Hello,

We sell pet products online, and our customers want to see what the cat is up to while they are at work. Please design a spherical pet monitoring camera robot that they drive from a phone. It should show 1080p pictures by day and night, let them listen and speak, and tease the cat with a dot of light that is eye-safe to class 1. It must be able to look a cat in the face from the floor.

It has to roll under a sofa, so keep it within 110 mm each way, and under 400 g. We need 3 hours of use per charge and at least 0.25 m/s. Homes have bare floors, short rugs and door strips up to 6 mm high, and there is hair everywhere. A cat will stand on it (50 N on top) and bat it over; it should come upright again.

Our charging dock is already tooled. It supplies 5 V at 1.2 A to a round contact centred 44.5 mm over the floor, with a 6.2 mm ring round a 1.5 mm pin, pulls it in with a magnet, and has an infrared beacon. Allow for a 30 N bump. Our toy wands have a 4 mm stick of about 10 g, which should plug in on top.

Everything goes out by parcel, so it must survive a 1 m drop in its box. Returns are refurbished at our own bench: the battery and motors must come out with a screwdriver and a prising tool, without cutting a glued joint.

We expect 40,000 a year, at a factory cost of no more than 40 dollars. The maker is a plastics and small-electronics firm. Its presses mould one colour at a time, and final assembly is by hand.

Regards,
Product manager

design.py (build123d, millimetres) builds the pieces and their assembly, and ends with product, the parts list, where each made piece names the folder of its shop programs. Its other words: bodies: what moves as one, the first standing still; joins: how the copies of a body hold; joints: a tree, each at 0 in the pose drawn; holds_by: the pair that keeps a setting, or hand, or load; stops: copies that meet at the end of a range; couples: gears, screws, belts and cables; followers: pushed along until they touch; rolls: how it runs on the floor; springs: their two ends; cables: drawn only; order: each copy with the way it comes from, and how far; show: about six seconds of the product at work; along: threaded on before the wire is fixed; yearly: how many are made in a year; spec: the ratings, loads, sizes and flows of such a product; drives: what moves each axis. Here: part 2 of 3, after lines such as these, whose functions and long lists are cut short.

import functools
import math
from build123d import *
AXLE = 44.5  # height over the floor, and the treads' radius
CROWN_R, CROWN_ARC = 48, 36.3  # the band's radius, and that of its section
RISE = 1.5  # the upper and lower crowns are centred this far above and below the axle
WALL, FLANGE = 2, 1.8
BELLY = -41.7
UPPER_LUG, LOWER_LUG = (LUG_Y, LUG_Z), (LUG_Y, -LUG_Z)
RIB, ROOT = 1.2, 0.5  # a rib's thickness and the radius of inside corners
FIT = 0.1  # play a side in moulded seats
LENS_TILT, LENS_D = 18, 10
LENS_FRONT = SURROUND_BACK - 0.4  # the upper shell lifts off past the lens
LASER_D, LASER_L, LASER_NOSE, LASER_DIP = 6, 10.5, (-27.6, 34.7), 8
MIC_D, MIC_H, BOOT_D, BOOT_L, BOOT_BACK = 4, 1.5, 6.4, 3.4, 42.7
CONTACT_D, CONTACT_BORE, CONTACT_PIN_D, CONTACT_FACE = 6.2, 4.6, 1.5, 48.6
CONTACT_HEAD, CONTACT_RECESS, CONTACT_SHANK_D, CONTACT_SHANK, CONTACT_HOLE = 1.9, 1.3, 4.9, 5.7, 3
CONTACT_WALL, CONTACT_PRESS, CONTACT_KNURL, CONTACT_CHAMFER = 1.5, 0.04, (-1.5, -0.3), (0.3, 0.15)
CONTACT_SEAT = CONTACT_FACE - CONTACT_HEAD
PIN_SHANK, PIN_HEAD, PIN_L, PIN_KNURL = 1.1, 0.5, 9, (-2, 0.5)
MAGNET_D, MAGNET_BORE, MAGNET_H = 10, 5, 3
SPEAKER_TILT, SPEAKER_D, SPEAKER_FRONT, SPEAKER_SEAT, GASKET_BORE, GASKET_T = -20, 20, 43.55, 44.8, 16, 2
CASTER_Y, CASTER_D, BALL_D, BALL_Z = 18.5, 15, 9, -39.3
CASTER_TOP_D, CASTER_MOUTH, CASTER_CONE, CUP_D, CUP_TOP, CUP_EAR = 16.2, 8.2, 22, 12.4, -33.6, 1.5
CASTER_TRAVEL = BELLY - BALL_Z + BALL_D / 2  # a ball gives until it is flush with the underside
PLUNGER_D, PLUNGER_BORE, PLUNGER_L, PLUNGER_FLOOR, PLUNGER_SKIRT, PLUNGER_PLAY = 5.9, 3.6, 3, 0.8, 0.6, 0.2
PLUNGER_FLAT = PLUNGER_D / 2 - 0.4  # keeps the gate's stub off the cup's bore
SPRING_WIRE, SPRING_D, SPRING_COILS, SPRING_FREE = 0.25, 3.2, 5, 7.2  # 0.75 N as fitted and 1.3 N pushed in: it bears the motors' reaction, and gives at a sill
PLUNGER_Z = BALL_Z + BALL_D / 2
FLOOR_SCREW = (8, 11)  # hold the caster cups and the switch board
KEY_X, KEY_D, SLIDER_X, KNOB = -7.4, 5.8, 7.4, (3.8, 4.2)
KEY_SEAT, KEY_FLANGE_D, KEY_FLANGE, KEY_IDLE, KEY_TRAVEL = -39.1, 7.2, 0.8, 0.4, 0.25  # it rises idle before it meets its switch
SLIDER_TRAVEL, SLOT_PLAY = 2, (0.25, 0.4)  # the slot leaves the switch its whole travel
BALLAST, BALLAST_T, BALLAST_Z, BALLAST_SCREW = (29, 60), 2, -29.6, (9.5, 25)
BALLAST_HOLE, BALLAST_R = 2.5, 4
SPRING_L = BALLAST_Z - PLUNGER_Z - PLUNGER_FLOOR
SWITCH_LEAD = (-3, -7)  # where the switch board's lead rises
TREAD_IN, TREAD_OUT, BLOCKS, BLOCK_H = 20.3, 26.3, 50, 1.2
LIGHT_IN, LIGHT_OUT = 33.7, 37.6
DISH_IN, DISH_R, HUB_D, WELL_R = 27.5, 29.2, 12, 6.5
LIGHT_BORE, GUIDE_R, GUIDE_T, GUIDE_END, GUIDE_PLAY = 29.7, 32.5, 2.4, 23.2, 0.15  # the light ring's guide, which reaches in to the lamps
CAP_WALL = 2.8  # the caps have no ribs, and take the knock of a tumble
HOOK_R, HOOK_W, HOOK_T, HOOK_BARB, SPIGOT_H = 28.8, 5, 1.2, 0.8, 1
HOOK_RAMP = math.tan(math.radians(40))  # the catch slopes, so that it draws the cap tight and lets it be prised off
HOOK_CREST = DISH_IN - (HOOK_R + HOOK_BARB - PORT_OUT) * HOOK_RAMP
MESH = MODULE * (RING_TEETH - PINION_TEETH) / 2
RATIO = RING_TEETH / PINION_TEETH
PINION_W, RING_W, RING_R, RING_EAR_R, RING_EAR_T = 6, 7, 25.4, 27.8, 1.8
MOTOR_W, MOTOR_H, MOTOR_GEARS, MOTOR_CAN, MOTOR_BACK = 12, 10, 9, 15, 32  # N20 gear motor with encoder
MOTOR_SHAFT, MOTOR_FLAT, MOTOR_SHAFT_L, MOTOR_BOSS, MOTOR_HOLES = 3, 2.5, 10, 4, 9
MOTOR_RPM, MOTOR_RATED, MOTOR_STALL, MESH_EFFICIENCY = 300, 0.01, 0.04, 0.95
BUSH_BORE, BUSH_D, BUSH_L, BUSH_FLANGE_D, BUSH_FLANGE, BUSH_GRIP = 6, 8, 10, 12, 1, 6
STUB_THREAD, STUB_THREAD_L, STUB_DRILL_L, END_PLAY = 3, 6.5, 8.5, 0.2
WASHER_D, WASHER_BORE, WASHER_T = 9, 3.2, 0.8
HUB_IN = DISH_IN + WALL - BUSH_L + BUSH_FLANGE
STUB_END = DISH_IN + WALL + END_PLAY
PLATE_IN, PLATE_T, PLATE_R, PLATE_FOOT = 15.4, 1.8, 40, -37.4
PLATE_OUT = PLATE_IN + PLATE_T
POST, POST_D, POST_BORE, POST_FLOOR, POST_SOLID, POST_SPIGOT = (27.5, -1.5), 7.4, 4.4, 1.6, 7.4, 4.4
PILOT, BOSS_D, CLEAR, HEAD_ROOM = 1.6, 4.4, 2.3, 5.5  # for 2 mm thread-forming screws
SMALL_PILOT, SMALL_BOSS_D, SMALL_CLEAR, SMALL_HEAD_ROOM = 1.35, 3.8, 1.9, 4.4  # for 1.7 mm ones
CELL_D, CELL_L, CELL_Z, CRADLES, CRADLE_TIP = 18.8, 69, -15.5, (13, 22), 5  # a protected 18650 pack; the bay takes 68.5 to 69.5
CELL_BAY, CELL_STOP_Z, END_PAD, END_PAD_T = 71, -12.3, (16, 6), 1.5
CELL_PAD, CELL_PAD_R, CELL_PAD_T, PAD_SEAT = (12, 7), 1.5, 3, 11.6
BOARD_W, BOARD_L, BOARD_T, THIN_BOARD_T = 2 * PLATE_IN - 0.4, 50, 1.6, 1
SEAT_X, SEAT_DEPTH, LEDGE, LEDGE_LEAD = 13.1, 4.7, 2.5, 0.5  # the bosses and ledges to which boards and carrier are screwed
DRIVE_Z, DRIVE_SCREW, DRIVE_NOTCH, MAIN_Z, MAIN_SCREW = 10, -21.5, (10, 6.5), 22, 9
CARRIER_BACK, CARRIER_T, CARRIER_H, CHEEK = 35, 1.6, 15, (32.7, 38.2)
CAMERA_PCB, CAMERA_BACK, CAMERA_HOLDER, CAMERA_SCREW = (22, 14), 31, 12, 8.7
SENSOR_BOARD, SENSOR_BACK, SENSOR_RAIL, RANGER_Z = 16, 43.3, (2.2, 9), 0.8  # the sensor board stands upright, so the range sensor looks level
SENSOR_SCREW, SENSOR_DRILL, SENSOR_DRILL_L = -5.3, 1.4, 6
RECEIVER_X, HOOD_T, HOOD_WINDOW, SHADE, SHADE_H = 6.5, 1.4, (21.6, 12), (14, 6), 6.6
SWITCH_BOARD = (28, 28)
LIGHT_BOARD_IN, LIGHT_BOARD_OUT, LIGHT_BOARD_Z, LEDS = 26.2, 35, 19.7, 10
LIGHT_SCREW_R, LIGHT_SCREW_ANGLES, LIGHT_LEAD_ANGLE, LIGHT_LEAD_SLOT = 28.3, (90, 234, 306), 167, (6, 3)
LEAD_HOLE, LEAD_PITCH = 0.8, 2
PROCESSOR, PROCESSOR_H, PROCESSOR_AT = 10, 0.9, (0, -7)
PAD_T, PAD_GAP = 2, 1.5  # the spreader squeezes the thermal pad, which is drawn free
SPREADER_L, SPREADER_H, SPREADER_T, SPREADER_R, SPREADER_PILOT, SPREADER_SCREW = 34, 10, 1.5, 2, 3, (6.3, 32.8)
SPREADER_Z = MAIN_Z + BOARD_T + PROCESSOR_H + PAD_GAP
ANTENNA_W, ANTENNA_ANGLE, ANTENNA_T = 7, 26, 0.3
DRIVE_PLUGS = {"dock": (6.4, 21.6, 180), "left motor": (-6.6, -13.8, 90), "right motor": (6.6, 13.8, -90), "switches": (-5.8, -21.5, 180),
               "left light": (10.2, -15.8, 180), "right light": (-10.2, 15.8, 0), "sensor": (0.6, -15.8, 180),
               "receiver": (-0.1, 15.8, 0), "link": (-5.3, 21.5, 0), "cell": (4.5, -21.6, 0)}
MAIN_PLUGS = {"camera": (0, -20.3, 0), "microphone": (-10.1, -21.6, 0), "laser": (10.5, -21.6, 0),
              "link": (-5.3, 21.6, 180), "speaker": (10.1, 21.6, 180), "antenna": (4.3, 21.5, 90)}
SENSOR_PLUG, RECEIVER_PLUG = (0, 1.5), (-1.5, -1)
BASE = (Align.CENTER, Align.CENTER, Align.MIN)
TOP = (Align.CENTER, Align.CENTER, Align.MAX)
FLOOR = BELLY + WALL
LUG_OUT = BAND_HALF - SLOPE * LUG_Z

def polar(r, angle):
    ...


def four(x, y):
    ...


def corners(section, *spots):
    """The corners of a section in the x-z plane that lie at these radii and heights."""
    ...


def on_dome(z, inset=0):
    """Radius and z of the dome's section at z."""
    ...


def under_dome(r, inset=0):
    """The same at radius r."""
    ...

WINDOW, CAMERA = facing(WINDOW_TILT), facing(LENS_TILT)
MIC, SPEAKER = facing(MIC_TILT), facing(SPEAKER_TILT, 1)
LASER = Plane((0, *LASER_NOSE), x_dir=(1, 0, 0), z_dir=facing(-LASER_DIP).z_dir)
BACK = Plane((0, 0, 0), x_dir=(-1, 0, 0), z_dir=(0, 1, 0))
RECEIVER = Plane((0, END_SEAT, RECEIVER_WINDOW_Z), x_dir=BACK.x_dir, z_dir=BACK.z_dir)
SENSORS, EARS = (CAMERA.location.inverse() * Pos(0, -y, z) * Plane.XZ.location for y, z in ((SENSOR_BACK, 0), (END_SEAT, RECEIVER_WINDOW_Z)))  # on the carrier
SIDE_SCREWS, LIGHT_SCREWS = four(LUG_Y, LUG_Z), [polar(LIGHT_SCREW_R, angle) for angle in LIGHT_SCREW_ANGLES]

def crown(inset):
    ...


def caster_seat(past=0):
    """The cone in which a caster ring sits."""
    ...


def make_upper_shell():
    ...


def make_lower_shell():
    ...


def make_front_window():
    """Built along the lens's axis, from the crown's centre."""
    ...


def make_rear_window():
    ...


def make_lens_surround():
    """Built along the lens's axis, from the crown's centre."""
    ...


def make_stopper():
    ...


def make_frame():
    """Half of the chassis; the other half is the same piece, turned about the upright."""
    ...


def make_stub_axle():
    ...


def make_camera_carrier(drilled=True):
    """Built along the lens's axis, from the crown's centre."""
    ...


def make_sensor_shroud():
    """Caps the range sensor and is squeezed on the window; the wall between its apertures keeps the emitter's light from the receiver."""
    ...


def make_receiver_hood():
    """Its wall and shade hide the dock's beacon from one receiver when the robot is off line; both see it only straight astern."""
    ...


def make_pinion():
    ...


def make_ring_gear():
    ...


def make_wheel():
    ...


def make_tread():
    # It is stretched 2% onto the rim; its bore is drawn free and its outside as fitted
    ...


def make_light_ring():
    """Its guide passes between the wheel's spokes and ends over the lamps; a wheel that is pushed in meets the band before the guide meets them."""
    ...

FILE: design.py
def make_cap():
    edge, root = on_dome(LIGHT_OUT + 0.4), LIGHT_OUT - SPIGOT_H
    spigot_in, tip = HOOK_R - HOOK_T - 0.1, HOOK_CREST - 2
    with BuildPart() as hook:
        with BuildSketch(Plane.XZ):
            Polygon((HOOK_R, root), (spigot_in + 0.05, root), (HOOK_R - HOOK_T + 0.1, tip), (HOOK_R - 0.1, tip), (HOOK_R + HOOK_BARB, HOOK_CREST - 0.3),
                    (HOOK_R + HOOK_BARB, HOOK_CREST), (HOOK_R, HOOK_CREST + HOOK_BARB * HOOK_RAMP), align=None)
        extrude(amount=HOOK_W, both=True)
        with BuildSketch(Plane.YZ):
            Polygon((HOOK_W / 2, tip), (HOOK_W / 2 + 0.15, root), (-HOOK_W / 2 - 0.15, root), (-HOOK_W / 2, tip), align=None)
        extrude(amount=40, dir=(1, 0, 0), mode=Mode.INTERSECT)
    with BuildPart() as cap:
        with BuildSketch(Plane.XZ) as section:
            with BuildLine():
                ThreePointArc(edge, under_dome(15), under_dome(0))
                Line(under_dome(0), under_dome(0, CAP_WALL))
                ThreePointArc(under_dome(0, CAP_WALL), under_dome(15, CAP_WALL), under_dome(spigot_in, CAP_WALL))
                Polyline(under_dome(spigot_in, CAP_WALL), (spigot_in, root), (LIGHT_BORE - 0.4, root), (LIGHT_BORE - FIT, root + 0.3), (LIGHT_BORE - FIT, LIGHT_OUT),
                         (edge[0], LIGHT_OUT), edge)
            make_face()
            fillet(corners(section, under_dome(spigot_in, CAP_WALL)), ROOT)
        revolve(axis=Axis.Z)
        with PolarLocations(0, 4):
            add(hook.part)
    return cap.part


# ---------------------------------------------------------------- Underside

def ball_cone(z, angle):
    """A cone that touches a ball at height z from below, at this half angle."""
    apex, height = z - BALL_D / 2 / math.sin(math.radians(angle)), 20
    with BuildPart(Plane.XY.offset(apex)) as cone:
        Cone(0, height * math.tan(math.radians(angle)), height, align=BASE)
    return cone.part


def make_caster_ring():
    with BuildPart() as ring:
        add(caster_seat())
        with Locations((0, 0, BELLY)):
            Cylinder(CASTER_MOUTH / 2, WALL, align=BASE, mode=Mode.SUBTRACT)
        add(ball_cone(BALL_Z, CASTER_CONE), mode=Mode.SUBTRACT)
    return ring.part


def make_caster_cup():
    """Its ears point to +y. The ball stops in its cone, and its tower guides the plunger and hands a knock to the ballast plates."""
    ears = [(way * FLOOR_SCREW[0], CASTER_Y - FLOOR_SCREW[1]) for way in (-1, 1)]
    bore, room, top = (PLUNGER_D + PLUNGER_PLAY) / 2, (BALL_D + PLUNGER_PLAY) / 2, BALLAST_Z - FIT
    apex = BALL_Z + CASTER_TRAVEL + BALL_D / 2 * math.sqrt(2)
    with BuildPart() as cup:
        with Locations((0, 0, FLOOR)):
            Cone(CUP_D / 2 - 0.1, CUP_D / 2, CUP_TOP - FLOOR, align=BASE)
        with BuildSketch(Plane.XY.offset(CUP_TOP)):
            for ear in ears:
                SlotCenterPoint(Vector(ear) / 2, ear, 5)
            with Locations(*ears):
                Circle(CLEAR / 2, mode=Mode.SUBTRACT)
        extrude(amount=-CUP_EAR)
        with Locations((0, 0, CUP_TOP)):
            Cone(bore + RIB, bore + RIB - 0.1, top - CUP_TOP, align=BASE)
        with BuildSketch(Plane.XZ):
            Polygon((0, FLOOR), (room + 0.03, FLOOR), (room, apex - room), (bore, apex - bore), (bore + 0.04, top - 0.3), (bore + 0.3, top), (0, top), align=None)
        revolve(axis=Axis.Z, mode=Mode.SUBTRACT)
    return cup.part


def make_caster_plunger():
    with BuildPart() as plunger:
        with Locations((0, 0, PLUNGER_L)):
            Cylinder(PLUNGER_D / 2, PLUNGER_L + PLUNGER_SKIRT, align=TOP)
        chamfer(plunger.edges().sort_by(Axis.Z)[0], 0.2)
        Sphere(BALL_D / 2 + FIT, align=TOP, mode=Mode.SUBTRACT)  # the ball turns in this seat
        with Locations((0, 0, PLUNGER_FLOOR)):
            Cylinder(PLUNGER_BORE / 2, PLUNGER_L, align=BASE, mode=Mode.SUBTRACT)
        split(bisect_by=Plane.YZ.offset(PLUNGER_FLAT), keep=Keep.BOTTOM)
    return plunger.part


def make_caster_spring():
    with BuildPart() as spring:
        Cylinder(SPRING_D / 2, SPRING_L, align=BASE)
        Hole(SPRING_D / 2 - SPRING_WIRE)
    return spring.part


def make_reset_key():
    with BuildPart() as key:
        with Locations((0, 0, KEY_SEAT)):
            Cylinder(KEY_D / 2, KEY_SEAT - BELLY - 0.1, align=TOP)
            Cylinder(KEY_FLANGE_D / 2, KEY_FLANGE, align=BASE)
        fillet(key.edges().sort_by(Axis.Z)[0], 0.4)
    return key.part


def make_power_slider():
    with BuildPart() as slider:
        with BuildSketch(Plane.XY.offset(FLOOR + FIT)):
            RectangleRounded(5.2, KNOB[1] + 2 * SLIDER_TRAVEL + 2, 0.8)
        extrude(amount=1.2)
        with BuildSketch(Plane.XY.offset(FLOOR + FIT)):
            RectangleRounded(*KNOB, 0.7)
        extrude(amount=BELLY - FLOOR - 0.2)
        chamfer(slider.edges().group_by(Axis.Z)[0], 0.3)
        with Locations((0, 0, FLOOR - 0.8)):  # takes the switch's lever
            Box(1.5 + 2 * FIT, 2 + 2 * FIT, 3, align=BASE, mode=Mode.SUBTRACT)
    return slider.part


def make_ballast_plate():
    """The pair hangs the band's weight low, so that it rights itself, and seats the casters' springs."""
    with BuildPart() as plate:
        with BuildSketch():
            RectangleRounded(*BALLAST, BALLAST_R)
            with Locations(*four(*BALLAST_SCREW)):
                Circle(BALLAST_HOLE / 2, mode=Mode.SUBTRACT)
        extrude(amount=BALLAST_T)
    return plate.part


# ---------------------------------------------------------------- Dock contact, boot, pads

def make_contact_sleeve():
    """The contact's pieces are built along its axis, from the step in the shell."""
    r, shank, bore, hole = CONTACT_D / 2, CONTACT_SHANK_D / 2, CONTACT_BORE / 2, CONTACT_HOLE / 2
    (outer, inner), floor = CONTACT_CHAMFER, CONTACT_HEAD - CONTACT_RECESS
    with BuildPart() as sleeve:
        with BuildSketch(Plane.XZ):
            Polygon((bore + inner, CONTACT_HEAD), (bore, CONTACT_HEAD - inner), (bore, floor), (hole, floor), (hole, -CONTACT_SHANK), (shank - outer, -CONTACT_SHANK),
                    (shank, outer - CONTACT_SHANK), (shank, 0), (r, 0), (r, CONTACT_HEAD - outer), (r - outer, CONTACT_HEAD), align=None)
        revolve(axis=Axis.Z)
    return sleeve.part


def make_contact_insulator():
    floor = CONTACT_HEAD - CONTACT_RECESS
    with BuildPart() as insulator:
        with Locations((0, 0, floor)):
            Cylinder((CONTACT_BORE - FIT) / 2, CONTACT_RECESS - PIN_HEAD, align=BASE)
            Cone(CONTACT_HOLE / 2 - FIT, (CONTACT_HOLE - FIT) / 2, CONTACT_SHANK + floor, align=TOP)
            chamfer(insulator.edges().sort_by(Axis.Z)[0], 0.2)
            Hole(PIN_SHANK / 2)
    return insulator.part


def pin_profile():
    r, head, neck, tail = PIN_SHANK / 2, CONTACT_PIN_D / 2, CONTACT_HEAD - PIN_HEAD, CONTACT_HEAD - PIN_L
    return [(0, tail), (r - 0.15, tail), (r, tail + 0.25), (r, neck), (head, neck), (head, CONTACT_HEAD - 0.2), (head - 0.2, CONTACT_HEAD), (0, CONTACT_HEAD)]


def make_contact_pin():
    with BuildPart() as pin:
        with BuildSketch(Plane.XZ):
            Polygon(*pin_profile(), align=None)
        revolve(axis=Axis.Z)
    return pin.part


def make_microphone_boot():
    with BuildPart() as boot:
        Cylinder(BOOT_D / 2, BOOT_L, align=BASE)
        Cylinder(MIC_D / 2 - 0.1, MIC_H + 0.4, align=BASE, mode=Mode.SUBTRACT)
        Cylinder(0.75, BOOT_L, align=BASE, mode=Mode.SUBTRACT)
    return boot.part


def make_speaker_gasket():
    with BuildPart() as gasket:
        Cylinder(SPEAKER_D / 2, GASKET_T, align=BASE)
        Cylinder(GASKET_BORE / 2, GASKET_T, align=BASE, mode=Mode.SUBTRACT)
    return gasket.part


def make_cell_pad():
    with BuildPart() as pad:
        with BuildSketch():
            RectangleRounded(*CELL_PAD, CELL_PAD_R)
        extrude(amount=CELL_PAD_T)
    return pad.part


def make_cell_end_pad():
    with BuildPart() as pad:
        with BuildSketch():
            RectangleRounded(*END_PAD, CELL_PAD_R)
        extrude(amount=END_PAD_T)
    return pad.part


def make_heat_spreader():
    """A channel that leads the processor's heat to both frames, and ties their tops together."""
    with BuildPart() as spreader:
        with BuildSketch(Plane.XZ) as section:
            Rectangle(2 * PLATE_IN, SPREADER_H, align=(Align.CENTER, Align.MIN))
            fillet(section.vertices().group_by(Axis.Y)[0], 2 * SPREADER_T)
            with Locations((0, SPREADER_T)):
                RectangleRounded(2 * (PLATE_IN - SPREADER_T), 2 * SPREADER_H, SPREADER_T, align=(Align.CENTER, Align.MIN), mode=Mode.SUBTRACT)
        extrude(amount=SPREADER_L / 2, both=True)
        fillet(spreader.edges().filter_by(Axis.X).group_by(Axis.Z)[-1], SPREADER_R)
        Hole(SPREADER_PILOT / 2)
        with PolarLocations(0, 2), Locations((PLATE_IN, SPREADER_SCREW[0], SPREADER_SCREW[1] - SPREADER_Z)):
            Cylinder(PILOT / 2, 3 * SPREADER_T, rotation=(0, 90, 0), mode=Mode.SUBTRACT)
    return spreader.part


# ---------------------------------------------------------------- Boards

DRIVE_SCREWS, MAIN_SCREWS, SEAT_SCREWS = ([(way * SEAT_X, way * y) for way in (1, -1)] for y in (DRIVE_SCREW, MAIN_SCREW, 0))


def make_drive_board():
    with BuildPart() as board:
        with BuildSketch() as outline:
            Rectangle(BOARD_W, BOARD_L)
            with PolarLocations(0, 2), Locations(DRIVE_NOTCH):  # the motors' leads rise here, and the main board's seats pass
                Rectangle(10, BOARD_L, align=Align.MIN, mode=Mode.SUBTRACT)
            fillet(outline.vertices(), 1)
            with Locations(*DRIVE_SCREWS):
                Circle(SMALL_CLEAR / 2, mode=Mode.SUBTRACT)
        extrude(amount=BOARD_T)
    return board.part


def make_main_board():
    with BuildPart() as board:
        with BuildSketch():
            RectangleRounded(BOARD_W, BOARD_L, 1)
            with Locations(*MAIN_SCREWS):
                Circle(SMALL_CLEAR / 2, mode=Mode.SUBTRACT)
        extrude(amount=BOARD_T)
    return board.part


def make_receiver_board():
    with BuildPart() as board:
        with BuildSketch():
            RectangleRounded(BOARD_W, CARRIER_H, 0.5)
            with Locations(*SEAT_SCREWS):
                Circle(SMALL_CLEAR / 2, mode=Mode.SUBTRACT)
        extrude(amount=BOARD_T)
    return board.part


def make_sensor_board():
    with BuildPart() as board:
        with BuildSketch() as outline:
            Rectangle(SENSOR_BOARD, SENSOR_BOARD)
            chamfer(outline.vertices().group_by(Axis.Y)[0], 2.5)
            with Locations((0, SENSOR_SCREW)):
                Circle(SMALL_CLEAR / 2, mode=Mode.SUBTRACT)
        extrude(amount=THIN_BOARD_T)
    return board.part


SLIDE_PINS = [(-4.1, 1.5), (-2, 0.9), (0, 0.9), (2, 0.9), (4.1, 1.5)]  # place along the switch, hole


def make_switch_board():
    """It hangs face down, so its x runs against the robot's."""
    with BuildPart() as board:
        with BuildSketch():
            RectangleRounded(*SWITCH_BOARD, 2)
            with Locations(*four(*FLOOR_SCREW)):
                Circle(CLEAR / 2, mode=Mode.SUBTRACT)
            for y, d in SLIDE_PINS:
                with Locations((-SLIDER_X, y)):
                    Circle(d / 2, mode=Mode.SUBTRACT)
            with Locations((-SWITCH_LEAD[0], SWITCH_LEAD[1])), GridLocations(LEAD_PITCH, 0, 3, 1):
                Circle(LEAD_HOLE / 2, mode=Mode.SUBTRACT)
        extrude(amount=THIN_BOARD_T)
    return board.part


def make_light_board():
    with BuildPart() as board:
        with BuildSketch() as outline:
            Circle(LIGHT_BOARD_OUT)
            for u, v in (*SIDE_SCREWS, SPREADER_SCREW):  # a driver reaches these screws through its notches
                with Locations(Location((u, v), math.degrees(math.atan2(v, u)))):
                    SlotCenterPoint((HEAD_ROOM, 0), (0, 0), SMALL_HEAD_ROOM, mode=Mode.SUBTRACT)
            fillet([v for v in outline.vertices() if abs(math.hypot(v.X, v.Y) - LIGHT_BOARD_OUT) < 0.01 and abs(v.Y) > 1], 0.5)
            Circle(LIGHT_BOARD_IN, mode=Mode.SUBTRACT)
            with Locations(*LIGHT_SCREWS):
                Circle(SMALL_CLEAR / 2, mode=Mode.SUBTRACT)
            with PolarLocations(LIGHT_SCREW_R, 1, LIGHT_LEAD_ANGLE), GridLocations(0, LEAD_PITCH, 1, 3):
                Circle(LEAD_HOLE / 2, mode=Mode.SUBTRACT)
        extrude(amount=THIN_BOARD_T)
    return board.part



def make_screw(d, length, head_d, head_h, point):
    """A pan head screw with a cross recess; point is the length of its tapered tip."""
    with BuildPart() as screw:
        with BuildSketch(Plane.XZ):
            Polygon((0, -length), (max(d / 2 - point / 2, 0.15), -length), (d / 2, point - length), (d / 2, 0), (head_d / 2, 0), (head_d / 2, 0.55 * head_h),
                    (0.34 * head_d, head_h), (0, head_h), align=None)
        revolve(axis=Axis.Z)
        with Locations((0, 0, head_h)), PolarLocations(0, 2, 0, 180):
            Box(0.55 * head_d, 0.12 * head_d, head_h, mode=Mode.SUBTRACT)
    return screw.part


def make_tapping_screw(d, length):
    return make_screw(d, length, 1.9 * d, 0.83 * d, 0.8 * d)


def make_washer():
    with BuildPart() as washer:
        Cylinder(WASHER_D / 2, WASHER_T, align=BASE)
        Hole(WASHER_BORE / 2)
    return washer.part


def make_bush():
    with BuildPart() as bush:
        Cylinder(BUSH_D / 2, BUSH_L - BUSH_FLANGE, align=TOP)
        chamfer(bush.edges().filter_by(GeomType.CIRCLE).sort_by(Axis.Z)[0], 0.5, 0.29, reference=bush.faces().filter_by(GeomType.CYLINDER)[0])
        Cylinder(BUSH_FLANGE_D / 2, BUSH_FLANGE, align=BASE)
        Hole(BUSH_BORE / 2)
        rims = bush.edges().filter_by(GeomType.CIRCLE).group_by(Axis.Z)[-1].sort_by(SortBy.RADIUS)
        chamfer(rims[0], 0.3)
        fillet(rims[-1], 0.2)
    return bush.part


def make_motor():
    end = -MOTOR_GEARS - MOTOR_CAN
    with BuildPart() as motor:
        Box(MOTOR_W, MOTOR_H, 1.5, align=TOP)  # the gearhead's plates, posts and middle gear
        with Locations((0, 0, 1 - MOTOR_GEARS)):
            Box(MOTOR_W, MOTOR_H, 1, align=TOP)
        with Locations(*[(way * (MOTOR_W / 2 - 1.1), way * (1.1 - MOTOR_H / 2), -0.5) for way in (-1, 1)]):
            Cylinder(1, MOTOR_GEARS - 1, align=TOP)
        with Locations((-1.8, -1.8, 0.8 - MOTOR_GEARS)):
            Cylinder(2.9, 3.2, align=BASE)
        Cylinder(MOTOR_BOSS / 2, 0.8, align=BASE)
        Cylinder(MOTOR_SHAFT / 2 + 0.03, 4, mode=Mode.SUBTRACT)
        with GridLocations(MOTOR_HOLES, 0, 2, 1):
            Cylinder(0.8, 4, mode=Mode.SUBTRACT)
        with BuildSketch(Plane.XY.offset(-MOTOR_GEARS)):
            Circle(MOTOR_W / 2)
            Rectangle(MOTOR_W + 1, MOTOR_H, mode=Mode.INTERSECT)
        extrude(amount=-MOTOR_CAN)
        with Locations((0, 0, end)):
            Cylinder(2.5, 1, align=TOP)
            with GridLocations(8, 0, 2, 1):
                Box(0.4, 1.8, 3, align=TOP)
        with Locations((0, 0, end - 2)):  # the encoder's board, its magnet and its socket
            Box(MOTOR_W, MOTOR_H, 1, align=TOP)
            Cylinder(0.5, 4, align=TOP)
        with Locations((0, 0, -MOTOR_BACK)):
            Cylinder(3.8, 3, align=BASE)
        with Locations((0, MOTOR_H / 2 + 0.25, end - 3)):
            Box(8, 2.5, 2.4, align=TOP)
    return motor.part


def make_motor_shaft():
    with BuildPart() as shaft:
        with Locations((0, 0, -4.5)):
            Cylinder(MOTOR_SHAFT / 2, MOTOR_SHAFT_L + 4.5, align=BASE)
        with Locations((0, MOTOR_FLAT - MOTOR_SHAFT / 2, 1)):
            Box(MOTOR_SHAFT, MOTOR_SHAFT, MOTOR_SHAFT_L, align=(Align.CENTER, Align.MIN, Align.MIN), mode=Mode.SUBTRACT)
        with BuildSketch(Plane.XY.offset(-4.5)):  # the gearhead's last wheel
            Circle(3.3)
            with PolarLocations(3.5, 22):
                Rectangle(0.9, 0.5)
        extrude(amount=2.8)
    return shaft.part


def make_cell():
    with BuildPart() as cell:
        Cylinder(CELL_D / 2, CELL_L)
        chamfer(cell.edges().filter_by(GeomType.CIRCLE), 0.5)
    return cell.part


def make_camera_board():
    with BuildPart() as board:
        with BuildSketch(Plane.XY.offset(CAMERA_BACK)):
            RectangleRounded(*CAMERA_PCB, 1.5)
            with GridLocations(2 * CAMERA_SCREW, 0, 2, 1):
                Circle(SMALL_CLEAR / 2, mode=Mode.SUBTRACT)
        extrude(amount=THIN_BOARD_T)
    return board.part


def make_camera_lens():
    foot, r = CAMERA_BACK + THIN_BOARD_T, LENS_D / 2
    with BuildPart() as lens:
        with BuildSketch(Plane.XY.offset(foot)):
            RectangleRounded(CAMERA_HOLDER, CAMERA_HOLDER, 1)
        extrude(amount=5)
        with BuildSketch(Plane.XZ):
            Polygon((0, foot + 5), (r, foot + 5), (r, foot + 8), (4, foot + 8), (4, foot + 10), (r, foot + 10), (r, LENS_FRONT - 0.3), (r - 0.3, LENS_FRONT),
                    (4.2, LENS_FRONT), (4, LENS_FRONT - 0.3), (3.4, LENS_FRONT - 0.3), (2.8, LENS_FRONT - 0.7), (2.8, LENS_FRONT - 1.5), (0, LENS_FRONT - 1.5), align=None)
        revolve(axis=Axis.Z)
    return lens.part


def make_camera_glass():
    with BuildPart() as glass:
        with BuildSketch(Plane.XZ):
            with BuildLine():
                Polyline((0, LENS_FRONT), (0, LENS_FRONT - 1.5), (2.8, LENS_FRONT - 1.5), (2.8, LENS_FRONT - 0.7))
                TangentArc((0, LENS_FRONT), (2.8, LENS_FRONT - 0.7), tangent=(1, 0))
            make_face()
        revolve(axis=Axis.Z)
    return glass.part


def make_laser():
    with BuildPart() as laser:
        Cylinder(LASER_D / 2, LASER_L, align=TOP)
        chamfer(laser.edges().sort_by(Axis.Z)[-1], 0.4)
        Cylinder(1.1, 2, mode=Mode.SUBTRACT)
        with Locations((0, 0, -LASER_L)):
            Box(5, 0.8, 2, align=TOP)
    return laser.part


def make_speaker():
    r = SPEAKER_D / 2
    with BuildPart() as speaker:
        with BuildSketch(Plane.XZ):
            Polygon((0, -4), (4.6, -4), (5, -3.6), (5, -2.5), (7.7, -2.5), (8.1, -1), (r, -1), (r, 0), (r - 1.6, 0), (r - 1.6, -0.4), (6.5, -0.4),
                    (3.6, -1.2), (0, -0.4), align=None)
        revolve(axis=Axis.Z)
        with Locations((0, 6.2, -2.5)):  # solder pads
            Box(3.8, 1.7, 0.6, align=TOP)
    return speaker.part


def make_microphone():
    with BuildPart() as capsule:
        Cylinder(MIC_D / 2, MIC_H, align=BASE)
        fillet(capsule.edges().sort_by(Axis.Z)[-1], 0.25)
        with Locations((0, 0, MIC_H)):
            Cylinder(1.3, 0.2, align=BASE)
        with GridLocations(1.7, 0, 2, 1):
            Cylinder(0.45, 0.2, align=TOP)
    return capsule.part


def make_magnet():
    with BuildPart() as magnet:
        Cylinder(MAGNET_D / 2, MAGNET_H, align=BASE)
        Hole(MAGNET_BORE / 2)
        fillet(magnet.edges().filter_by(GeomType.CIRCLE), 0.2)
    return magnet.part


def make_ball():
    with BuildPart() as ball:
        Sphere(BALL_D / 2)
    return ball.part


def make_slide_switch():
    with BuildPart() as body:
        Box(8.2, 4, 4.5, align=BASE)
        with Locations((0, 0, 0.8)):
            Box(8.6, 4.4, 3.7, align=BASE)
        with Locations((0, 0, 4.5)):
            Box(2 + SLIDER_TRAVEL, 1.7, 2, mode=Mode.SUBTRACT)
        for x, d in SLIDE_PINS:
            with Locations((x, 0, -1)):
                Box(*((0.6, 0.4) if d < 1 else (0.3, 1.1)), 4)
    return body.part


def make_slide_switch_lever():
    with BuildPart() as lever:
        with Locations((-SLIDER_TRAVEL / 2, 0, 3.55)):
            Box(2, 1.5, 2.95, align=BASE)
    return lever.part


def make_tact_switch():
    with BuildPart() as body:
        Box(6, 6, 3.5, align=BASE)
        with Locations((0, 0, 2.7 - KEY_TRAVEL)):
            Cylinder(1.85, 2, align=BASE, mode=Mode.SUBTRACT)
        with GridLocations(7.4, 4.5, 2, 2):
            Box(1.6, 0.7, 0.3, align=BASE)
    return body.part


def make_tact_switch_button():
    with BuildPart() as button:
        with Locations((0, 0, 2.7)):
            Cylinder(1.75, 1.6, align=BASE)
    return button.part


def make_processor():
    with BuildPart() as chip:
        Box(PROCESSOR, PROCESSOR, PROCESSOR_H, align=BASE)
    return chip.part


def make_thermal_pad():
    with BuildPart() as pad:
        Box(PROCESSOR, PROCESSOR, PAD_T, align=BASE)
    return pad.part


def make_antenna():
    """As it lies stuck under the crown."""
    with BuildPart() as antenna:
        with BuildSketch(Plane.XY.offset(RISE).rotated((90 - ANTENNA_ANGLE / 2, 0, 0))):
            add(crown(WALL))
            add(crown(WALL + ANTENNA_T), mode=Mode.SUBTRACT)
            Rectangle(ANTENNA_W, 4 * CROWN_R, mode=Mode.INTERSECT)
        revolve(axis=Axis((0, 0, RISE), (1, 0, 0)), revolution_arc=ANTENNA_ANGLE)
    return antenna.part


# ---------------------------------------------------------------- Places

BAND = Pos(0, 0, AXLE)
SIDES = [BAND * Plane((0, 0, 0), x_dir=(0, way, 0), z_dir=(way, 0, 0)).location for way in (1, -1)]  # left, right
AT_CAMERA, AT_CONTACT = BAND * CAMERA.location, BAND * BACK.offset(CONTACT_SEAT).location
AT_SENSORS, AT_RECEIVER = AT_CAMERA * SENSORS, BAND * RECEIVER.location
AT_SWITCHES = BAND * Pos(0, 0, CUP_TOP + THIN_BOARD_T) * Rot(0, 180, 0)
AT_SLIDE, AT_TACT = (AT_SWITCHES * Pos(-x, 0, THIN_BOARD_T) * Rot(0, 0, -90) for x in (SLIDER_X, KEY_X))
AT_PROCESSOR = BAND * Pos(*PROCESSOR_AT, MAIN_Z + BOARD_T)
AT_SPEAKER, AT_MIC = BAND * SPEAKER.offset(SPEAKER_FRONT).location, BAND * MIC.offset(BOOT_BACK).location
CASTERS = [BAND * Rot(0, 0, turn) * Pos(0, -CASTER_Y, 0) for turn in (0, 180)]  # front, rear
MOTORS = [side * Pos(-MESH, 0, PLATE_IN) for side in SIDES]
FLIP = Rot(180, 0, 0)

if __name__ == "__main__":
    frame, stub, motor, shaft, pinion = make_frame(), make_stub_axle(), make_motor(), make_motor_shaft(), make_pinion()
    wheel, tread, ring_gear, light_ring, cap = make_wheel(), make_tread(), make_ring_gear(), make_light_ring(), make_cap()
    bush, washer, cell_pad, light_board = make_bush(), make_washer(), make_cell_pad(), make_light_board()
    caster_ring, caster_cup, ball, ballast = make_caster_ring(), make_caster_cup(), make_ball(), make_ballast_plate()
    plunger, spring, end_pad = make_caster_plunger(), make_caster_spring(), make_cell_end_pad()
    small_5, small_6, small_7 = (make_tapping_screw(1.7, length) for length in (5, 6, 7))
    screw_7, screw_8, screw_10 = (make_tapping_screw(2, length) for length in (7, 8, 10))
    motor_screw, axle_screw = make_screw(1.6, 3, 3.2, 1.3, 0.2), make_screw(STUB_THREAD, 6, 5.6, 2.4, 0.3)
    assembly = Compound(children=[
        BAND * make_lower_shell(),  # Lower shell-1
        BAND * make_upper_shell(),  # Upper shell-1
        AT_CAMERA * make_front_window(),  # Front window-1
        BAND * make_rear_window(),  # Rear window-1
        AT_CAMERA * make_lens_surround(),  # Lens surround-1
        BAND * make_stopper(),  # Stopper-1
        *[side * frame for side in SIDES],  # Frame
        *[side * stub for side in SIDES],  # Stub axle
        *[at * motor for at in MOTORS],  # Gear motor
        *[at * shaft for at in MOTORS],  # Motor shaft
        *[at * Pos(0, 0, MOTOR_SHAFT_L - PINION_W) * pinion for at in MOTORS],  # Pinion
        *[side * wheel for side in SIDES],  # Wheel
        *[side * tread for side in SIDES],  # Tread
        *[side * ring_gear for side in SIDES],  # Ring gear
        *[side * light_ring for side in SIDES],  # Light ring
        *[side * cap for side in SIDES],  # Cap
        *[side * Pos(0, 0, HUB_IN) * FLIP * bush for side in SIDES],  # Bush
        *[side * Pos(0, 0, STUB_END) * washer for side in SIDES],  # Axle washer
        *[side * Pos(0, 0, STUB_END + WASHER_T) * axle_screw for side in SIDES],  # Axle screw
        BAND * Pos(0, 0, CELL_Z) * Rot(90, 0, 0) * make_cell(),  # Cell-1
        *[side * Pos(0, CELL_Z, PAD_SEAT - CELL_PAD_T) * cell_pad for side in SIDES],  # Cell pad
        *[BAND * Pos(0, way * CELL_L / 2, CELL_STOP_Z) * Rot(-90 * way, 0, 0) * end_pad for way in (-1, 1)],  # Cell end pad
        BAND * Pos(0, 0, DRIVE_Z) * make_drive_board(),  # Drive board-1
        BAND * Pos(0, 0, MAIN_Z) * make_main_board(),  # Main board-1
        AT_PROCESSOR * make_processor(),  # Video processor-1
        AT_PROCESSOR * Pos(0, 0, PROCESSOR_H) * make_thermal_pad(),  # Thermal pad-1
        BAND * Pos(0, 0, SPREADER_Z) * make_heat_spreader(),  # Heat spreader-1
        AT_RECEIVER * make_receiver_board(),  # Receiver board-1
        AT_RECEIVER * Pos(0, 0, BOARD_T) * make_receiver_hood(),  # Receiver hood-1
        *[side * Pos(0, 0, LIGHT_BOARD_Z) * light_board for side in SIDES],  # Light board

        AT_CAMERA * make_camera_carrier(),  # Camera carrier-1
        AT_CAMERA * make_camera_board(),  # Camera board-1
        AT_CAMERA * make_camera_lens(),  # Camera lens-1
        AT_CAMERA * make_camera_glass(),  # Camera glass-1
        AT_SENSORS * make_sensor_board(),  # Sensor board-1
        AT_SENSORS * Pos(0, RANGER_Z, THIN_BOARD_T) * make_sensor_shroud(),  # Sensor shroud-1
        BAND * LASER.location * make_laser(),  # Laser-1
        BAND * make_antenna(),  # Antenna-1
        AT_SPEAKER * make_speaker(),  # Speaker-1
        AT_SPEAKER * make_speaker_gasket(),  # Speaker gasket-1
        AT_MIC * make_microphone_boot(),  # Microphone boot-1
        AT_MIC * Pos(0, 0, 0.2) * make_microphone(),  # Microphone-1
        AT_CONTACT * make_contact_sleeve(),  # Contact sleeve-1
        AT_CONTACT * make_contact_insulator(),  # Contact insulator-1
        AT_CONTACT * make_contact_pin(),  # Contact pin-1
        AT_CONTACT * Pos(0, 0, -CONTACT_WALL - MAGNET_H) * make_magnet(),  # Dock magnet-1
        *[at * caster_ring for at in CASTERS],  # Caster ring
        *[at * Pos(0, 0, BALL_Z) * ball for at in CASTERS],  # Caster ball
        *[at * caster_cup for at in CASTERS],  # Caster cup
        *[at * Pos(0, 0, PLUNGER_Z) * plunger for at in CASTERS],  # Caster plunger
        *[at * Pos(0, 0, PLUNGER_Z + PLUNGER_FLOOR) * spring for at in CASTERS],  # Caster spring
        BAND * Pos(KEY_X, 0, 0) * make_reset_key(),  # Reset key-1
        BAND * Pos(SLIDER_X, SLIDER_TRAVEL / 2, 0) * make_power_slider(),  # Power slider-1
        AT_SWITCHES * make_switch_board(),  # Switch board-1
        AT_SLIDE * make_slide_switch(),  # Slide switch-1
        AT_SLIDE * make_slide_switch_lever(),  # Slide switch lever-1
        AT_TACT * make_tact_switch(),  # Tact switch-1
        AT_TACT * make_tact_switch_button(),  # Tact switch button-1
        *[BAND * Pos(0, 0, BALLAST_Z + k * BALLAST_T) * ballast for k in range(2)],  # Ballast plate
        *[BAND * Pos(*spot, BALLAST_Z + 2 * BALLAST_T) * screw_10 for spot in four(*BALLAST_SCREW)],  # Ballast screw
        *[BAND * Pos(*spot, CUP_TOP + THIN_BOARD_T) * screw_7 for spot in four(*FLOOR_SCREW)],  # Caster screw
        *[side * Pos(*POST, POST_FLOOR) * screw_8 for side in SIDES],  # Frame screw
        *[side * Pos(way * y, z, LUG_OUT) * screw_7 for side in SIDES for y, z in (UPPER_LUG, LOWER_LUG) for way in (-1, 1)],  # Shell screw
        *[at * Pos(way * MOTOR_HOLES / 2, 0, PLATE_T) * motor_screw for at in MOTORS for way in (-1, 1)],  # Motor screw
        *[side * Pos(*polar(RING_EAR_R, 45 + 90 * k), DISH_IN - RING_EAR_T) * FLIP * screw_7 for side in SIDES for k in range(4)],  # Gear screw
        *[side * Pos(*spot, LIGHT_BOARD_Z + THIN_BOARD_T) * small_5 for side in SIDES for spot in LIGHT_SCREWS],  # Light board screw
        *[AT_CAMERA * Pos(way * CAMERA_SCREW, 0, CAMERA_BACK) * FLIP * small_5 for way in (-1, 1)],  # Camera screw
        AT_SENSORS * Pos(0, SENSOR_SCREW, THIN_BOARD_T) * small_5,  # Sensor screw-1
        *[BAND * Pos(*spot, z + BOARD_T) * small_6 for spots, z in ((DRIVE_SCREWS, DRIVE_Z), (MAIN_SCREWS, MAIN_Z)) for spot in spots],  # Board screw
        *[AT_CAMERA * EARS * Pos(*spot, CARRIER_T) * small_6 for spot in SEAT_SCREWS],  # Carrier screw
        *[AT_RECEIVER * Pos(*spot, BOARD_T + HOOD_T) * small_7 for spot in SEAT_SCREWS],  # Hood screw
        *[side * Pos(*SPREADER_SCREW, PLATE_OUT) * screw_7 for side in SIDES],  # Spreader screw
    ])


# ---------------------------------------------------------------- Product

UP, DOWN, AHEAD, ASTERN, LEFT, RIGHT = (0, 0, 1), (0, 0, -1), (0, -1, 0), (0, 1, 0), (1, 0, 0), (-1, 0, 0)
SOCKET_H, PLUG_H, BEND = 4.25, 2.05, 2.5  # JST SH: the depth of a socket, what its plug stands out, and the radius of a lead's bend
WHITE, BLACK = "#f1efec plastic", "#141414 plastic"
HANDS = [(1, "left", LEFT, RIGHT), (2, "right", RIGHT, LEFT)]  # copy, name, outward, inward


def made(name, material, finish, **more):
    return {name: {"folder": name.lower().replace(" ", "_"), "material": material, "finish": finish, **more}}


def bought(name, sold_as, material, finish, grams, **more):
    return {name: {"bought": sold_as, "material": material, "finish": finish, "grams": grams, **more}}


def copies(name, first, last):
    return [f"{name}-{k}" for k in range(first, last + 1)]


def put(what, way=None, travel=20):
    step = {"put": [what] if isinstance(what, str) else what}
    return step | {"from": list(way), "travel": travel} if way else step


def group(name, *steps):
    return {"group": name, "steps": list(steps)}


def lead(d, colours, *way):
    """The wires of a lead, side by side through points of the band: each a place, a direction and, where it changes, the step from wire to wire."""
    colours, points, step = colours.split(), [], NONE
    for at, to, *change in way:
        step = change[0] if change else step
        points.append((Vector(at) + (0, 0, AXLE), Vector(to).normalized(), Vector(step)))
    return [{"d": d, "finish": f"{colour} rubber", "through": [["band", list(at + step * (n - (len(colours) - 1) / 2)), list(to)] for at, to, step in points]}
            for n, colour in enumerate(colours)]


def into_drive(name, heading, step):
    """The last bend of a lead, down into its socket on the drive board."""
    mouth = Vector(*DRIVE_PLUGS[name][:2], DRIVE_Z + BOARD_T + SOCKET_H)
    return (mouth + (0, 0, PLUG_H + BEND) - Vector(heading).normalized() * BEND, heading, step), (mouth + (0, 0, PLUG_H), DOWN), (mouth, DOWN)


def into_power(name, step):
    """The last bend of the cell's or the dock's lead, over the drive board's end and into its flat socket."""
    x, y, _ = DRIVE_PLUGS[name]
    out, z = math.copysign(1, y), DRIVE_Z + BOARD_T + 0.8
    edge, inward = out * (BOARD_L / 2 + 0.2), (0, -out, 0)
    return ((x, edge + out * 2.8, z - 2.8), UP, step), ((x, edge, z), inward), ((x, y + out * 2.1, z), inward)


def into_main(name, step, rising=1):
    """The last bend of a lead, round the main board's end and into its socket."""
    x, y, _ = MAIN_PLUGS[name]
    out, z = math.copysign(1, y), MAIN_Z + BOARD_T + 1.5
    mouth, inward = y + out * 2.5, (0, -out, 0)
    return ((x, mouth + out * (PLUG_H + BEND), z - rising * BEND), (0, 0, rising), step), ((x, mouth + out * PLUG_H, z), inward), ((x, mouth, z), inward)


def row(pitch):
    return pitch, 0, 0


ENCODER_X, MOTOR_WIRES, NONE = MOTOR_GEARS + MOTOR_CAN + 4.2 - PLATE_IN, "white blue green yellow black red", (0, 0, 0)
LIGHT_LEAD, LIGHT_STEP = polar(LIGHT_SCREW_R, LIGHT_LEAD_ANGLE), polar(LEAD_PITCH, LIGHT_LEAD_ANGLE - 90)
ENDS = [(1, "front", -CASTER_Y), (2, "rear", CASTER_Y)]  # copy, name and place of a caster
CAMERA_UNIT = "camera module 2 MP 1080p, MIPI, 3.3 V 0.2 W, M8 lens of 120 degrees, with flat flex"
MOTOR_UNIT = "micro metal gear motor N20, 3 V, 300 rpm, 30:1, 0.6 A at stall, with Hall encoder"
SLIDE_UNIT, TACT_UNIT = "slide switch SPDT, 8.6 x 4.4, 2 mm travel, lever 2", "tactile switch 6 x 6 x 4.3, surface mount, 1.6 N"

product = {
    "name": "R2 spherical pet camera robot",
    "yearly": 40000,
    "pieces": {
        **made("Lower shell", "ABS", WHITE), **made("Upper shell", "ABS", WHITE),
        **made("Front window", "PC", "#08080a plastic"), **made("Rear window", "PC", "#08080a plastic"),  # dyed to pass infrared
        **made("Lens surround", "ABS", "#262626 plastic"), **made("Stopper", "silicone", "#e6e4e1 rubber"),
        **made("Frame", "PC-ABS", BLACK), **made("Camera carrier", "ABS", BLACK), **made("Receiver hood", "ABS", BLACK),
        **made("Stub axle", "cold-heading steel C10C", "nickel", threads=[
            {"male": False, "d": STUB_THREAD, "pitch": 0.5, "from": [0, 0, STUB_END], "to": [0, 0, STUB_END - STUB_THREAD_L]}]),
        **made("Pinion", "PA6", "#e8e0c8 plastic"), **made("Ring gear", "acetal (POM)", "white plastic"),
        **made("Wheel", "ABS", WHITE), **made("Cap", "ABS", WHITE),
        **made("Tread", "silicone", "#b3b1ad rubber"), **made("Light ring", "PC", "#b5b3b1 plastic"),  # a faintly diffusing grade
        **made("Caster ring", "acetal (POM)", WHITE), **made("Caster cup", "acetal (POM)", WHITE),
        **made("Caster plunger", "acetal (POM)", WHITE), **made("Caster spring", "stainless steel 304", "steel"),
        **made("Reset key", "ABS", WHITE), **made("Power slider", "ABS", WHITE),
        **made("Ballast plate", "steel DC01", "zinc steel"), **made("Heat spreader", "aluminium 5052-H32", "aluminium"),
        **made("Contact sleeve", "brass C360", "gold"), **made("Contact pin", "brass C260", "gold"),
        **made("Contact insulator", "PBT-GF30", BLACK),
        **made("Microphone boot", "rubber EPDM", "black rubber"), **made("Sensor shroud", "rubber EPDM", "black rubber"),
        **made("Speaker gasket", "foam", "black foam"), **made("Cell pad", "foam", "black foam"), **made("Cell end pad", "foam", "black foam"),
        **made("Main board", "FR4", "green"), **made("Drive board", "FR4", "green"), **made("Sensor board", "FR4", "black"),
        **made("Receiver board", "FR4", "green"), **made("Switch board", "FR4", "green"), **made("Light board", "FR4", "white"),
        **bought("Gear motor", MOTOR_UNIT, "steel", "zinc steel", 10.5, threads=[
            {"male": False, "d": 1.6, "pitch": 0.35, "from": [x, 0, 0], "to": [x, 0, -1.5]} for x in (-MOTOR_HOLES / 2, MOTOR_HOLES / 2)]),
        **bought("Motor shaft", MOTOR_UNIT, "steel", "steel", 1.5),
        **bought("Bush", "flanged plain bush 6 x 8 x 10, flange 12, plastic", "filled pa6 with solid lubricant", "dark grey plastic", 0.41),
        **bought("Axle washer", "large or penny washer ISO7093 M3, 9 x 0.8, zinc steel", "steel", "zinc steel", 0.35),
        **bought("Cell", "lithium cell 18650, 3.7 V, 2.6 Ah, with protection board, thermistor and plugged lead", "cell in a shrink sleeve", "blue plastic", 48),
        **bought("Camera board", CAMERA_UNIT, "glass epoxy board", "green", 1.2),
        **bought("Camera lens", CAMERA_UNIT, "PC", "#1b1b1b plastic", 3.5),
        **bought("Camera glass", CAMERA_UNIT, "glass", "#30343c plastic", 0.1),
        **bought("Laser", "laser diode module 6 x 10.5, black barrel, 650 nm, class 1, 3.3 V 20 mA", "brass", "black paint", 1.8),
        **bought("Antenna", "adhesive flex antenna 2.4 GHz, 21 x 7, with coaxial lead and U.FL plug", "polyimide", "black plastic", 0.4),
        **bought("Speaker", "mylar speaker, 20 across, 8 ohm 0.5 W, with plugged lead", "zinc steel", "zinc steel", 2.5),
        **bought("Microphone", "electret microphone, 4 across, -42 dB, with plugged lead", "aluminium", "aluminium", 0.05),
        **bought("Dock magnet", "ring magnet 10 x 5 x 3, magnetised along, neodymium", "neodymium magnet", "nickel", 1.3),
        **bought("Slide switch", SLIDE_UNIT, "zinc steel", "zinc steel", 0.37), **bought("Slide switch lever", SLIDE_UNIT, "pom", "black plastic", 0.04),
        **bought("Tact switch", TACT_UNIT, "pa6", "black plastic", 0.25), **bought("Tact switch button", TACT_UNIT, "pom", "grey plastic", 0.025),
        **bought("Video processor", "1080p video processor chip with 64 MB of memory, QFN-88 10 x 10, 0.5 W", "epoxy", "black plastic", 0.25),
        **bought("Thermal pad", "thermal pad 10 x 10 x 2, 3 W/mK, adhesive on one side", "silicone gap filler", "grey rubber", 0.5),
        "Caster ball": {"bought": f"BALL {BALL_D}"},
        "Axle screw": {"bought": "ISO7045 M3x6 with locking patch"},
        "Motor screw": {"bought": "ISO7045 M1.6x3 with locking patch"},  # the gearhead takes 1.5 of it at most
        "Frame screw": {"bought": "TAPPING 2x8"}, "Ballast screw": {"bought": "TAPPING 2x10"},
        **{name: {"bought": "TAPPING 2x7"} for name in ("Shell screw", "Gear screw", "Caster screw", "Spreader screw")},
        **{name: {"bought": "TAPPING 1.7x5"} for name in ("Camera screw", "Sensor screw", "Light board screw")},
        **{name: {"bought": "TAPPING 1.7x6"} for name in ("Board screw", "Carrier screw")}, "Hood screw": {"bought": "TAPPING 1.7x7"},
    },
    "bodies": {
        "band": ["Lower shell-1"],
        **{f"{hand} wheel": [f"{name}-{k}" for name in ("Wheel", "Tread", "Ring gear", "Light ring", "Cap", "Bush")] + copies("Gear screw", 4 * k - 3, 4 * k)
           for k, hand, *_ in HANDS},
        **{f"{hand} pinion": [f"Motor shaft-{k}", f"Pinion-{k}"] for k, hand, *_ in HANDS},
        **{f"{end} {name}": [f"Caster {name}-{k}"] for k, end, _ in ENDS for name in ("plunger", "ball")},
        "slider": ["Power slider-1", "Slide switch lever-1"], "key": ["Reset key-1"], "button": ["Tact switch button-1"],
    },
    "joins": [
        # Each bush is pressed up to its flange, and is shut in with its wheel between the frame's shoulder and the axle washer.
        # The contact sleeve is pressed in from outside up to its head; its knurl and the magnet behind the wall hold it against the dock's pull.
        # The stopper holds by its barbs, the microphone in its stretched boot. Gasket, cell pads, antenna and thermal pad are self-adhesive, the last toward the processor only.
        # The speaker also has a bead of glue to the shell's two ribs, which keeps its gasket squeezed; it is too small a face to list
        *[[f"{a}-{k}", f"{b}-{k}", how] for k in (1, 2) for a, b, how in (
            ("Frame", "Stub axle", "overmould"), ("Pinion", "Motor shaft", "press"), ("Bush", "Wheel", "press"),
            ("Cap", "Wheel", "snap"), ("Cell pad", "Frame", "glue"))],
        *[[pad, "Cell-1", "glue"] for pad in copies("Cell end pad", 1, 2)],
        *[[f"{a}-1", f"{b}-1", how] for a, b, how in (
            ("Front window", "Upper shell", "glue"), ("Rear window", "Upper shell", "glue"), ("Lens surround", "Front window", "glue"),
            ("Stopper", "Upper shell", "press"), ("Laser", "Upper shell", "glue"), ("Antenna", "Upper shell", "glue"),
            ("Speaker gasket", "Lower shell", "glue"), ("Speaker", "Speaker gasket", "glue"),
            ("Microphone boot", "Lower shell", "glue"), ("Microphone", "Microphone boot", "press"), ("Sensor shroud", "Sensor board", "glue"),
            ("Contact sleeve", "Lower shell", "press"), ("Contact insulator", "Contact sleeve", "glue"), ("Contact insulator", "Contact pin", "overmould"),
            ("Dock magnet", "Contact sleeve", "glue"), ("Video processor", "Main board", "solder"), ("Thermal pad", "Video processor", "glue"),
            ("Camera lens", "Camera board", "glue"), ("Camera glass", "Camera lens", "glue"),
            ("Slide switch", "Switch board", "solder"), ("Tact switch", "Switch board", "solder"))],
    ],
    "joints": [
        *[{"name": f"{hand} wheel", "type": "hinge", "on": "band", "moves": f"{hand} wheel", "at": [out[0] * (TREAD_IN + TREAD_OUT) / 2, 0, AXLE], "axis": LEFT}
          for _, hand, out, _ in HANDS],
        *[{"name": f"{hand} motor", "type": "hinge", "on": "band", "moves": f"{hand} pinion", "at": list(MOTORS[k - 1].position), "axis": LEFT}
          for k, hand, *_ in HANDS],
        *[{"name": f"{end} lift", "type": "slide", "on": "band", "moves": f"{end} plunger", "at": [0, y, AXLE + PLUNGER_Z], "axis": UP, "range": [0, CASTER_TRAVEL]}
          for _, end, y in ENDS],
        *[{"name": f"{end} caster", "type": "ball", "on": f"{end} plunger", "moves": f"{end} ball", "at": [0, y, AXLE + BALL_Z], "axis": UP}
          for _, end, y in ENDS],
        {"name": "power", "type": "slide", "on": "band", "moves": "slider", "at": [SLIDER_X, 0, AXLE + FLOOR], "axis": AHEAD, "range": [0, SLIDER_TRAVEL],
         "holds_by": ["Slide switch lever-1", "Slide switch-1"]},
        {"name": "reset", "type": "slide", "on": "band", "moves": "key", "at": [KEY_X, 0, AXLE + KEY_SEAT], "axis": UP, "range": [0, KEY_IDLE + KEY_TRAVEL]},
        {"name": "reset switch", "type": "slide", "on": "band", "moves": "button", "at": list(AT_TACT.position), "axis": UP, "range": [0, KEY_TRAVEL]},
    ],
    "springs": [{"copy": f"Caster spring-{k}", "from": [f"{end} plunger", [0, y, AXLE + BALLAST_Z - SPRING_L]], "to": ["band", [0, y, AXLE + BALLAST_Z]]}
                for k, end, y in ENDS],
    "stops": [
        *[{"joint": f"{end} lift", "at": at, "between": [f"Caster ball-{k}", f"Caster {seat}-{k}"]} for k, end, _ in ENDS for at, seat in ((0, "ring"), (CASTER_TRAVEL, "cup"))],
        *[{"joint": "power", "at": end, "between": ["Slide switch lever-1", "Slide switch-1"]} for end in (0, SLIDER_TRAVEL)],
        {"joint": "reset", "at": 0, "between": ["Reset key-1", "Lower shell-1"]},
        {"joint": "reset", "at": KEY_IDLE + KEY_TRAVEL, "between": ["Reset key-1", "Tact switch button-1"]},
        {"joint": "reset switch", "at": KEY_TRAVEL, "between": ["Tact switch button-1", "Tact switch-1"]},
    ],
    "followers": [{"joint": "reset switch", "between": ["Tact switch button-1", "Reset key-1"], "toward": -1}],  # by the switch's own spring
    "couples": [{"follows": f"{hand} motor", "drive": f"{hand} wheel", "ratio": RATIO, "between": [f"Pinion-{k}", f"Ring gear-{k}"]} for k, hand, *_ in HANDS],
    # 128:1 in all: 0.33 m/s, and 0.9 N at each tread at the rated torque. A motor at rest is shorted by its bridge.
    "drives": [{"joint": f"{hand} wheel", "by": [f"Gear motor-{k}", f"Motor shaft-{k}"], "rated": round(MOTOR_RATED * RATIO * MESH_EFFICIENCY, 3),
                "peak": round(MOTOR_STALL * RATIO * MESH_EFFICIENCY, 2), "speed": round(6 * MOTOR_RPM / RATIO), "brake": False} for k, hand, *_ in HANDS],
    "rolls": {"along": AHEAD, "wheels": [[f"{hand} wheel", f"Tread-{k}"] for k, hand, *_ in HANDS]},
    # Rails
    #   DOCK  5 V, 1.2 A: dock contact, two wires, the drive board's 2 A fuse and surge diode, its switching charger (SGM41511, with the cell's thermistor)
    #   VBAT  3.7 V, 2.2 A with both motors stalled: protected cell, doubled JST ACH contacts, the drive board's 2.5 A fuse, the charger's battery switch
    #   VSYS  the charger's power path behind the power transistor. On the dock it feeds the robot, and the cell takes the rest (0.8 A) until it is full.
    #         The power switch drives that transistor's gate; it is the stop, and cuts motors, laser and logic
    #   3V0   0.15 A from the drive board's regulator: controller, motion sensor, encoders, range sensor, infrared lamps, dock receivers
    #   3V3, 1V8, 1V2 from the main board's converters, which the controller turns off while the cell is flat or hot: video processor, flash, radio, camera, laser
    #   2V8   from a low-noise regulator and filter on the main board: microphone
    # Loads
    #   motors, pulsed down to 3 V, 0.6 A each at stall, and their encoders: two DRV8837 bridges (1.8 A) and controller, six-way leads
    #   light boards, 0.16 A each at most: a 0.75 A fuse each and controller, three-way leads; sensor board: I2C and lamp transistor, five-way lead
    #   receiver board: controller, four-way lead; power switch and reset key: three-way lead
    #   main board, 0.5 A: a 1.5 A fuse, two contacts a pole, serial line and enable, seven-way link; camera: flat flex; antenna: coaxial lead
    #   speaker: PAM8302 amplifier; microphone: the processor's input; two-way leads; laser: transistor, two wires in a three-way plug that fits no other socket there
    # Each lead ends in a plug, and has a dab of silicone for relief where it is soldered; neither is drawn
    # The leads of the upper shell are 40 longer than drawn, so that they are plugged with the shell lifted
    # The camera's flex is 8.5 wide, and is drawn by its thickness
    "cables": [
        *[wire for _, hand, (way, *_), _ in HANDS for wire in lead(
            0.7, MOTOR_WIRES, ((-way * ENCODER_X, -way * MESH, 6.5), UP, (0, way, 0)), ((way * (0.4 - ENCODER_X), way * (0.8 - MESH), 16.5), (0, 0.2 * way, 1)),
            *into_drive(f"{hand} motor", (way, 0.3 * way, 0), (0, way, 0)))],
        *[wire for _, hand, (way, *_), inward in HANDS for wire in lead(
            0.6, "white black red", ((way * LIGHT_BOARD_Z, way * LIGHT_LEAD[0], LIGHT_LEAD[1]), inward, (0, way * LIGHT_STEP[0], LIGHT_STEP[1])),
            ((way * (PLATE_IN - 0.4), way * LIGHT_LEAD[0], LIGHT_LEAD[1]), inward, (0, 0, 1)), ((way * 9.8, way * -26.4, 11.5), UP, row(0.7 * way)),
            ((way * 9.8, way * -26.2, 17), UP), ((way * 9.9, way * -22.8, 20.4), (0, way, 0)), *into_drive(f"{hand} light", (0, way, 0), row(way)))],
        *lead(0.6, "black yellow white", ((*SWITCH_LEAD, CUP_TOP + THIN_BOARD_T), UP, row(LEAD_PITCH)), ((-3.1, -9.2, -30.4), AHEAD, row(1.8)),
              ((-5.7, -18.5, -30.4), AHEAD, row(0.7)), ((-5.7, -29.5, -30.4), AHEAD), ((-5.7, -35.5, -25), (0, -0.6, 1)), ((-5.7, -37.6, -11), UP),
              ((-5.7, -33, 0.5), (0, 0.7, 1)), ((-5.7, -28.6, 7), (0, 0.35, 1)), ((-5.7, -26.5, 17), UP), *into_drive("switches", ASTERN, LEFT)),
        *lead(0.6, "white green yellow black red", ((0, SOCKET_H - SENSOR_BACK, SENSOR_PLUG[1]), ASTERN, LEFT), ((0, SOCKET_H + PLUG_H - SENSOR_BACK, SENSOR_PLUG[1]), ASTERN),
              ((-0.8, -32, 2.6), (-0.1, 1, 0.5), row(0.7)), ((-1.2, -28.6, 7), (0, 0.35, 1)), ((-1.2, -26.3, 16.5), (0, 0.1, 1)), ((-0.8, -22.5, 20.4), (0.2, 1, 0)),
              *into_drive("sensor", ASTERN, LEFT)),
        *lead(0.6, "red black yellow white", (RECEIVER.from_local_coords((RECEIVER_PLUG[0], RECEIVER_PLUG[1] + 2.5, -1.5)), UP, LEFT),
              ((1.4, 27.5, 20.4), AHEAD), *into_drive("receiver", AHEAD, LEFT)),
        *lead(0.7, "red red yellow white green black black", *[(at, -Vector(to), LEFT) for at, to, *_ in into_drive("link", AHEAD, LEFT)[::-1]],
              ((DRIVE_PLUGS["link"][0], 26.4, 20.4), ASTERN), *into_main("link", LEFT)),
        *lead(0.8, "black black yellow red red", ((0, -32.8, CELL_Z + CELL_D / 2), UP, row(0.9)), ((3.6, -32.3, 0), (0.45, 0.25, 1), row(1.1)), ((4.5, -29.3, 4.8), (0, 0.6, 1)),
              *into_power("cell", row(1.2))),
        *lead(0.8, "red black", ((1, CONTACT_FACE - PIN_L, 0), AHEAD, row(2)), ((3.4, 35, 1.2), (0.7, -1, 0.5), row(1.5)), ((6, 30.2, 4.8), (0.2, -0.8, 1)),
              *into_power("dock", row(1.2))),
        *lead(0.6, "black red", (SPEAKER.from_local_coords((0, 6.2, SPEAKER_FRONT - 3.1)), -SPEAKER.z_dir, row(2)), ((3, 37.2, -6.3), (0.8, -0.3, 0.8), row(1.4)),
              ((9, 34.5, -1), (0.5, -0.5, 1), LEFT), ((10.1, 30, 6), (0, -0.4, 1)), ((10.1, 28.4, 15), UP), *into_main("speaker", LEFT)),
        *lead(0.5, "red black", (MIC.from_local_coords((0, 0, BOOT_BACK)), -MIC.z_dir, row(1.7)), ((0, -35.4, -22.4), (0, -0.1, 1)), ((-3.5, -39, -15.5), (-0.8, -0.2, 1), LEFT),
              ((-9.5, -38, -8), (-0.3, 0.3, 1)), ((-10.1, -33, 0.5), (0, 0.7, 1)), ((-10.1, -26.8, 8.5), (0, 0.3, 1)), ((-10.1, -26.2, 17), UP), *into_main("microphone", LEFT)),
        *lead(0.5, "red black", (LASER.from_local_coords((0, 0, -LASER_L - 2)), -LASER.z_dir, row(-1.6)), ((3.8, -11.5, 37.8), LEFT, (0, 1.2, 0)),
              ((7.8, -16, 37), (0.2, -1, -0.4), LEFT), *into_main("laser", row(2), -1)),
        *lead(0.2, "brown", (CAMERA.from_local_coords((0, CAMERA_PCB[1] / 2, CAMERA_BACK + 0.5)), CAMERA.y_dir), ((0, -BOARD_L / 2, MAIN_Z + BOARD_T + 0.9), ASTERN),
              ((0, -BOARD_L / 2 + 1, MAIN_Z + BOARD_T + 0.9), ASTERN)),
        *lead(0.8, "grey", ((ANTENNA_W / 2 - 1, 0, RISE + CROWN_R - WALL - 0.8), (1, 0, -0.25)), ((8, 3, 39), (0, 0.5, -1)), ((5.5, 16, 32), (-0.2, 1, -0.2)),
              ((MAIN_PLUGS["antenna"][0], 26.5, 28.2), DOWN), ((MAIN_PLUGS["antenna"][0], 23.5, MAIN_Z + BOARD_T + 1.6), AHEAD),
              ((*MAIN_PLUGS["antenna"][:2], MAIN_Z + BOARD_T + 1.6), AHEAD)),
    ],
    # Frames and insulator are moulded round their stub axles and pin, and not slid on
    # The motors' leads are plugged before the frames close, and all leads hang out over the lower shell's ends as the chassis goes in.
    # The drive board's sockets lie open from above until the main board follows; the main board's face out at its ends.
    # For repair the caps are prised off; with the wheels off, either shell lifts away by its four screws.
    "order": [
        put("Lower shell-1"),
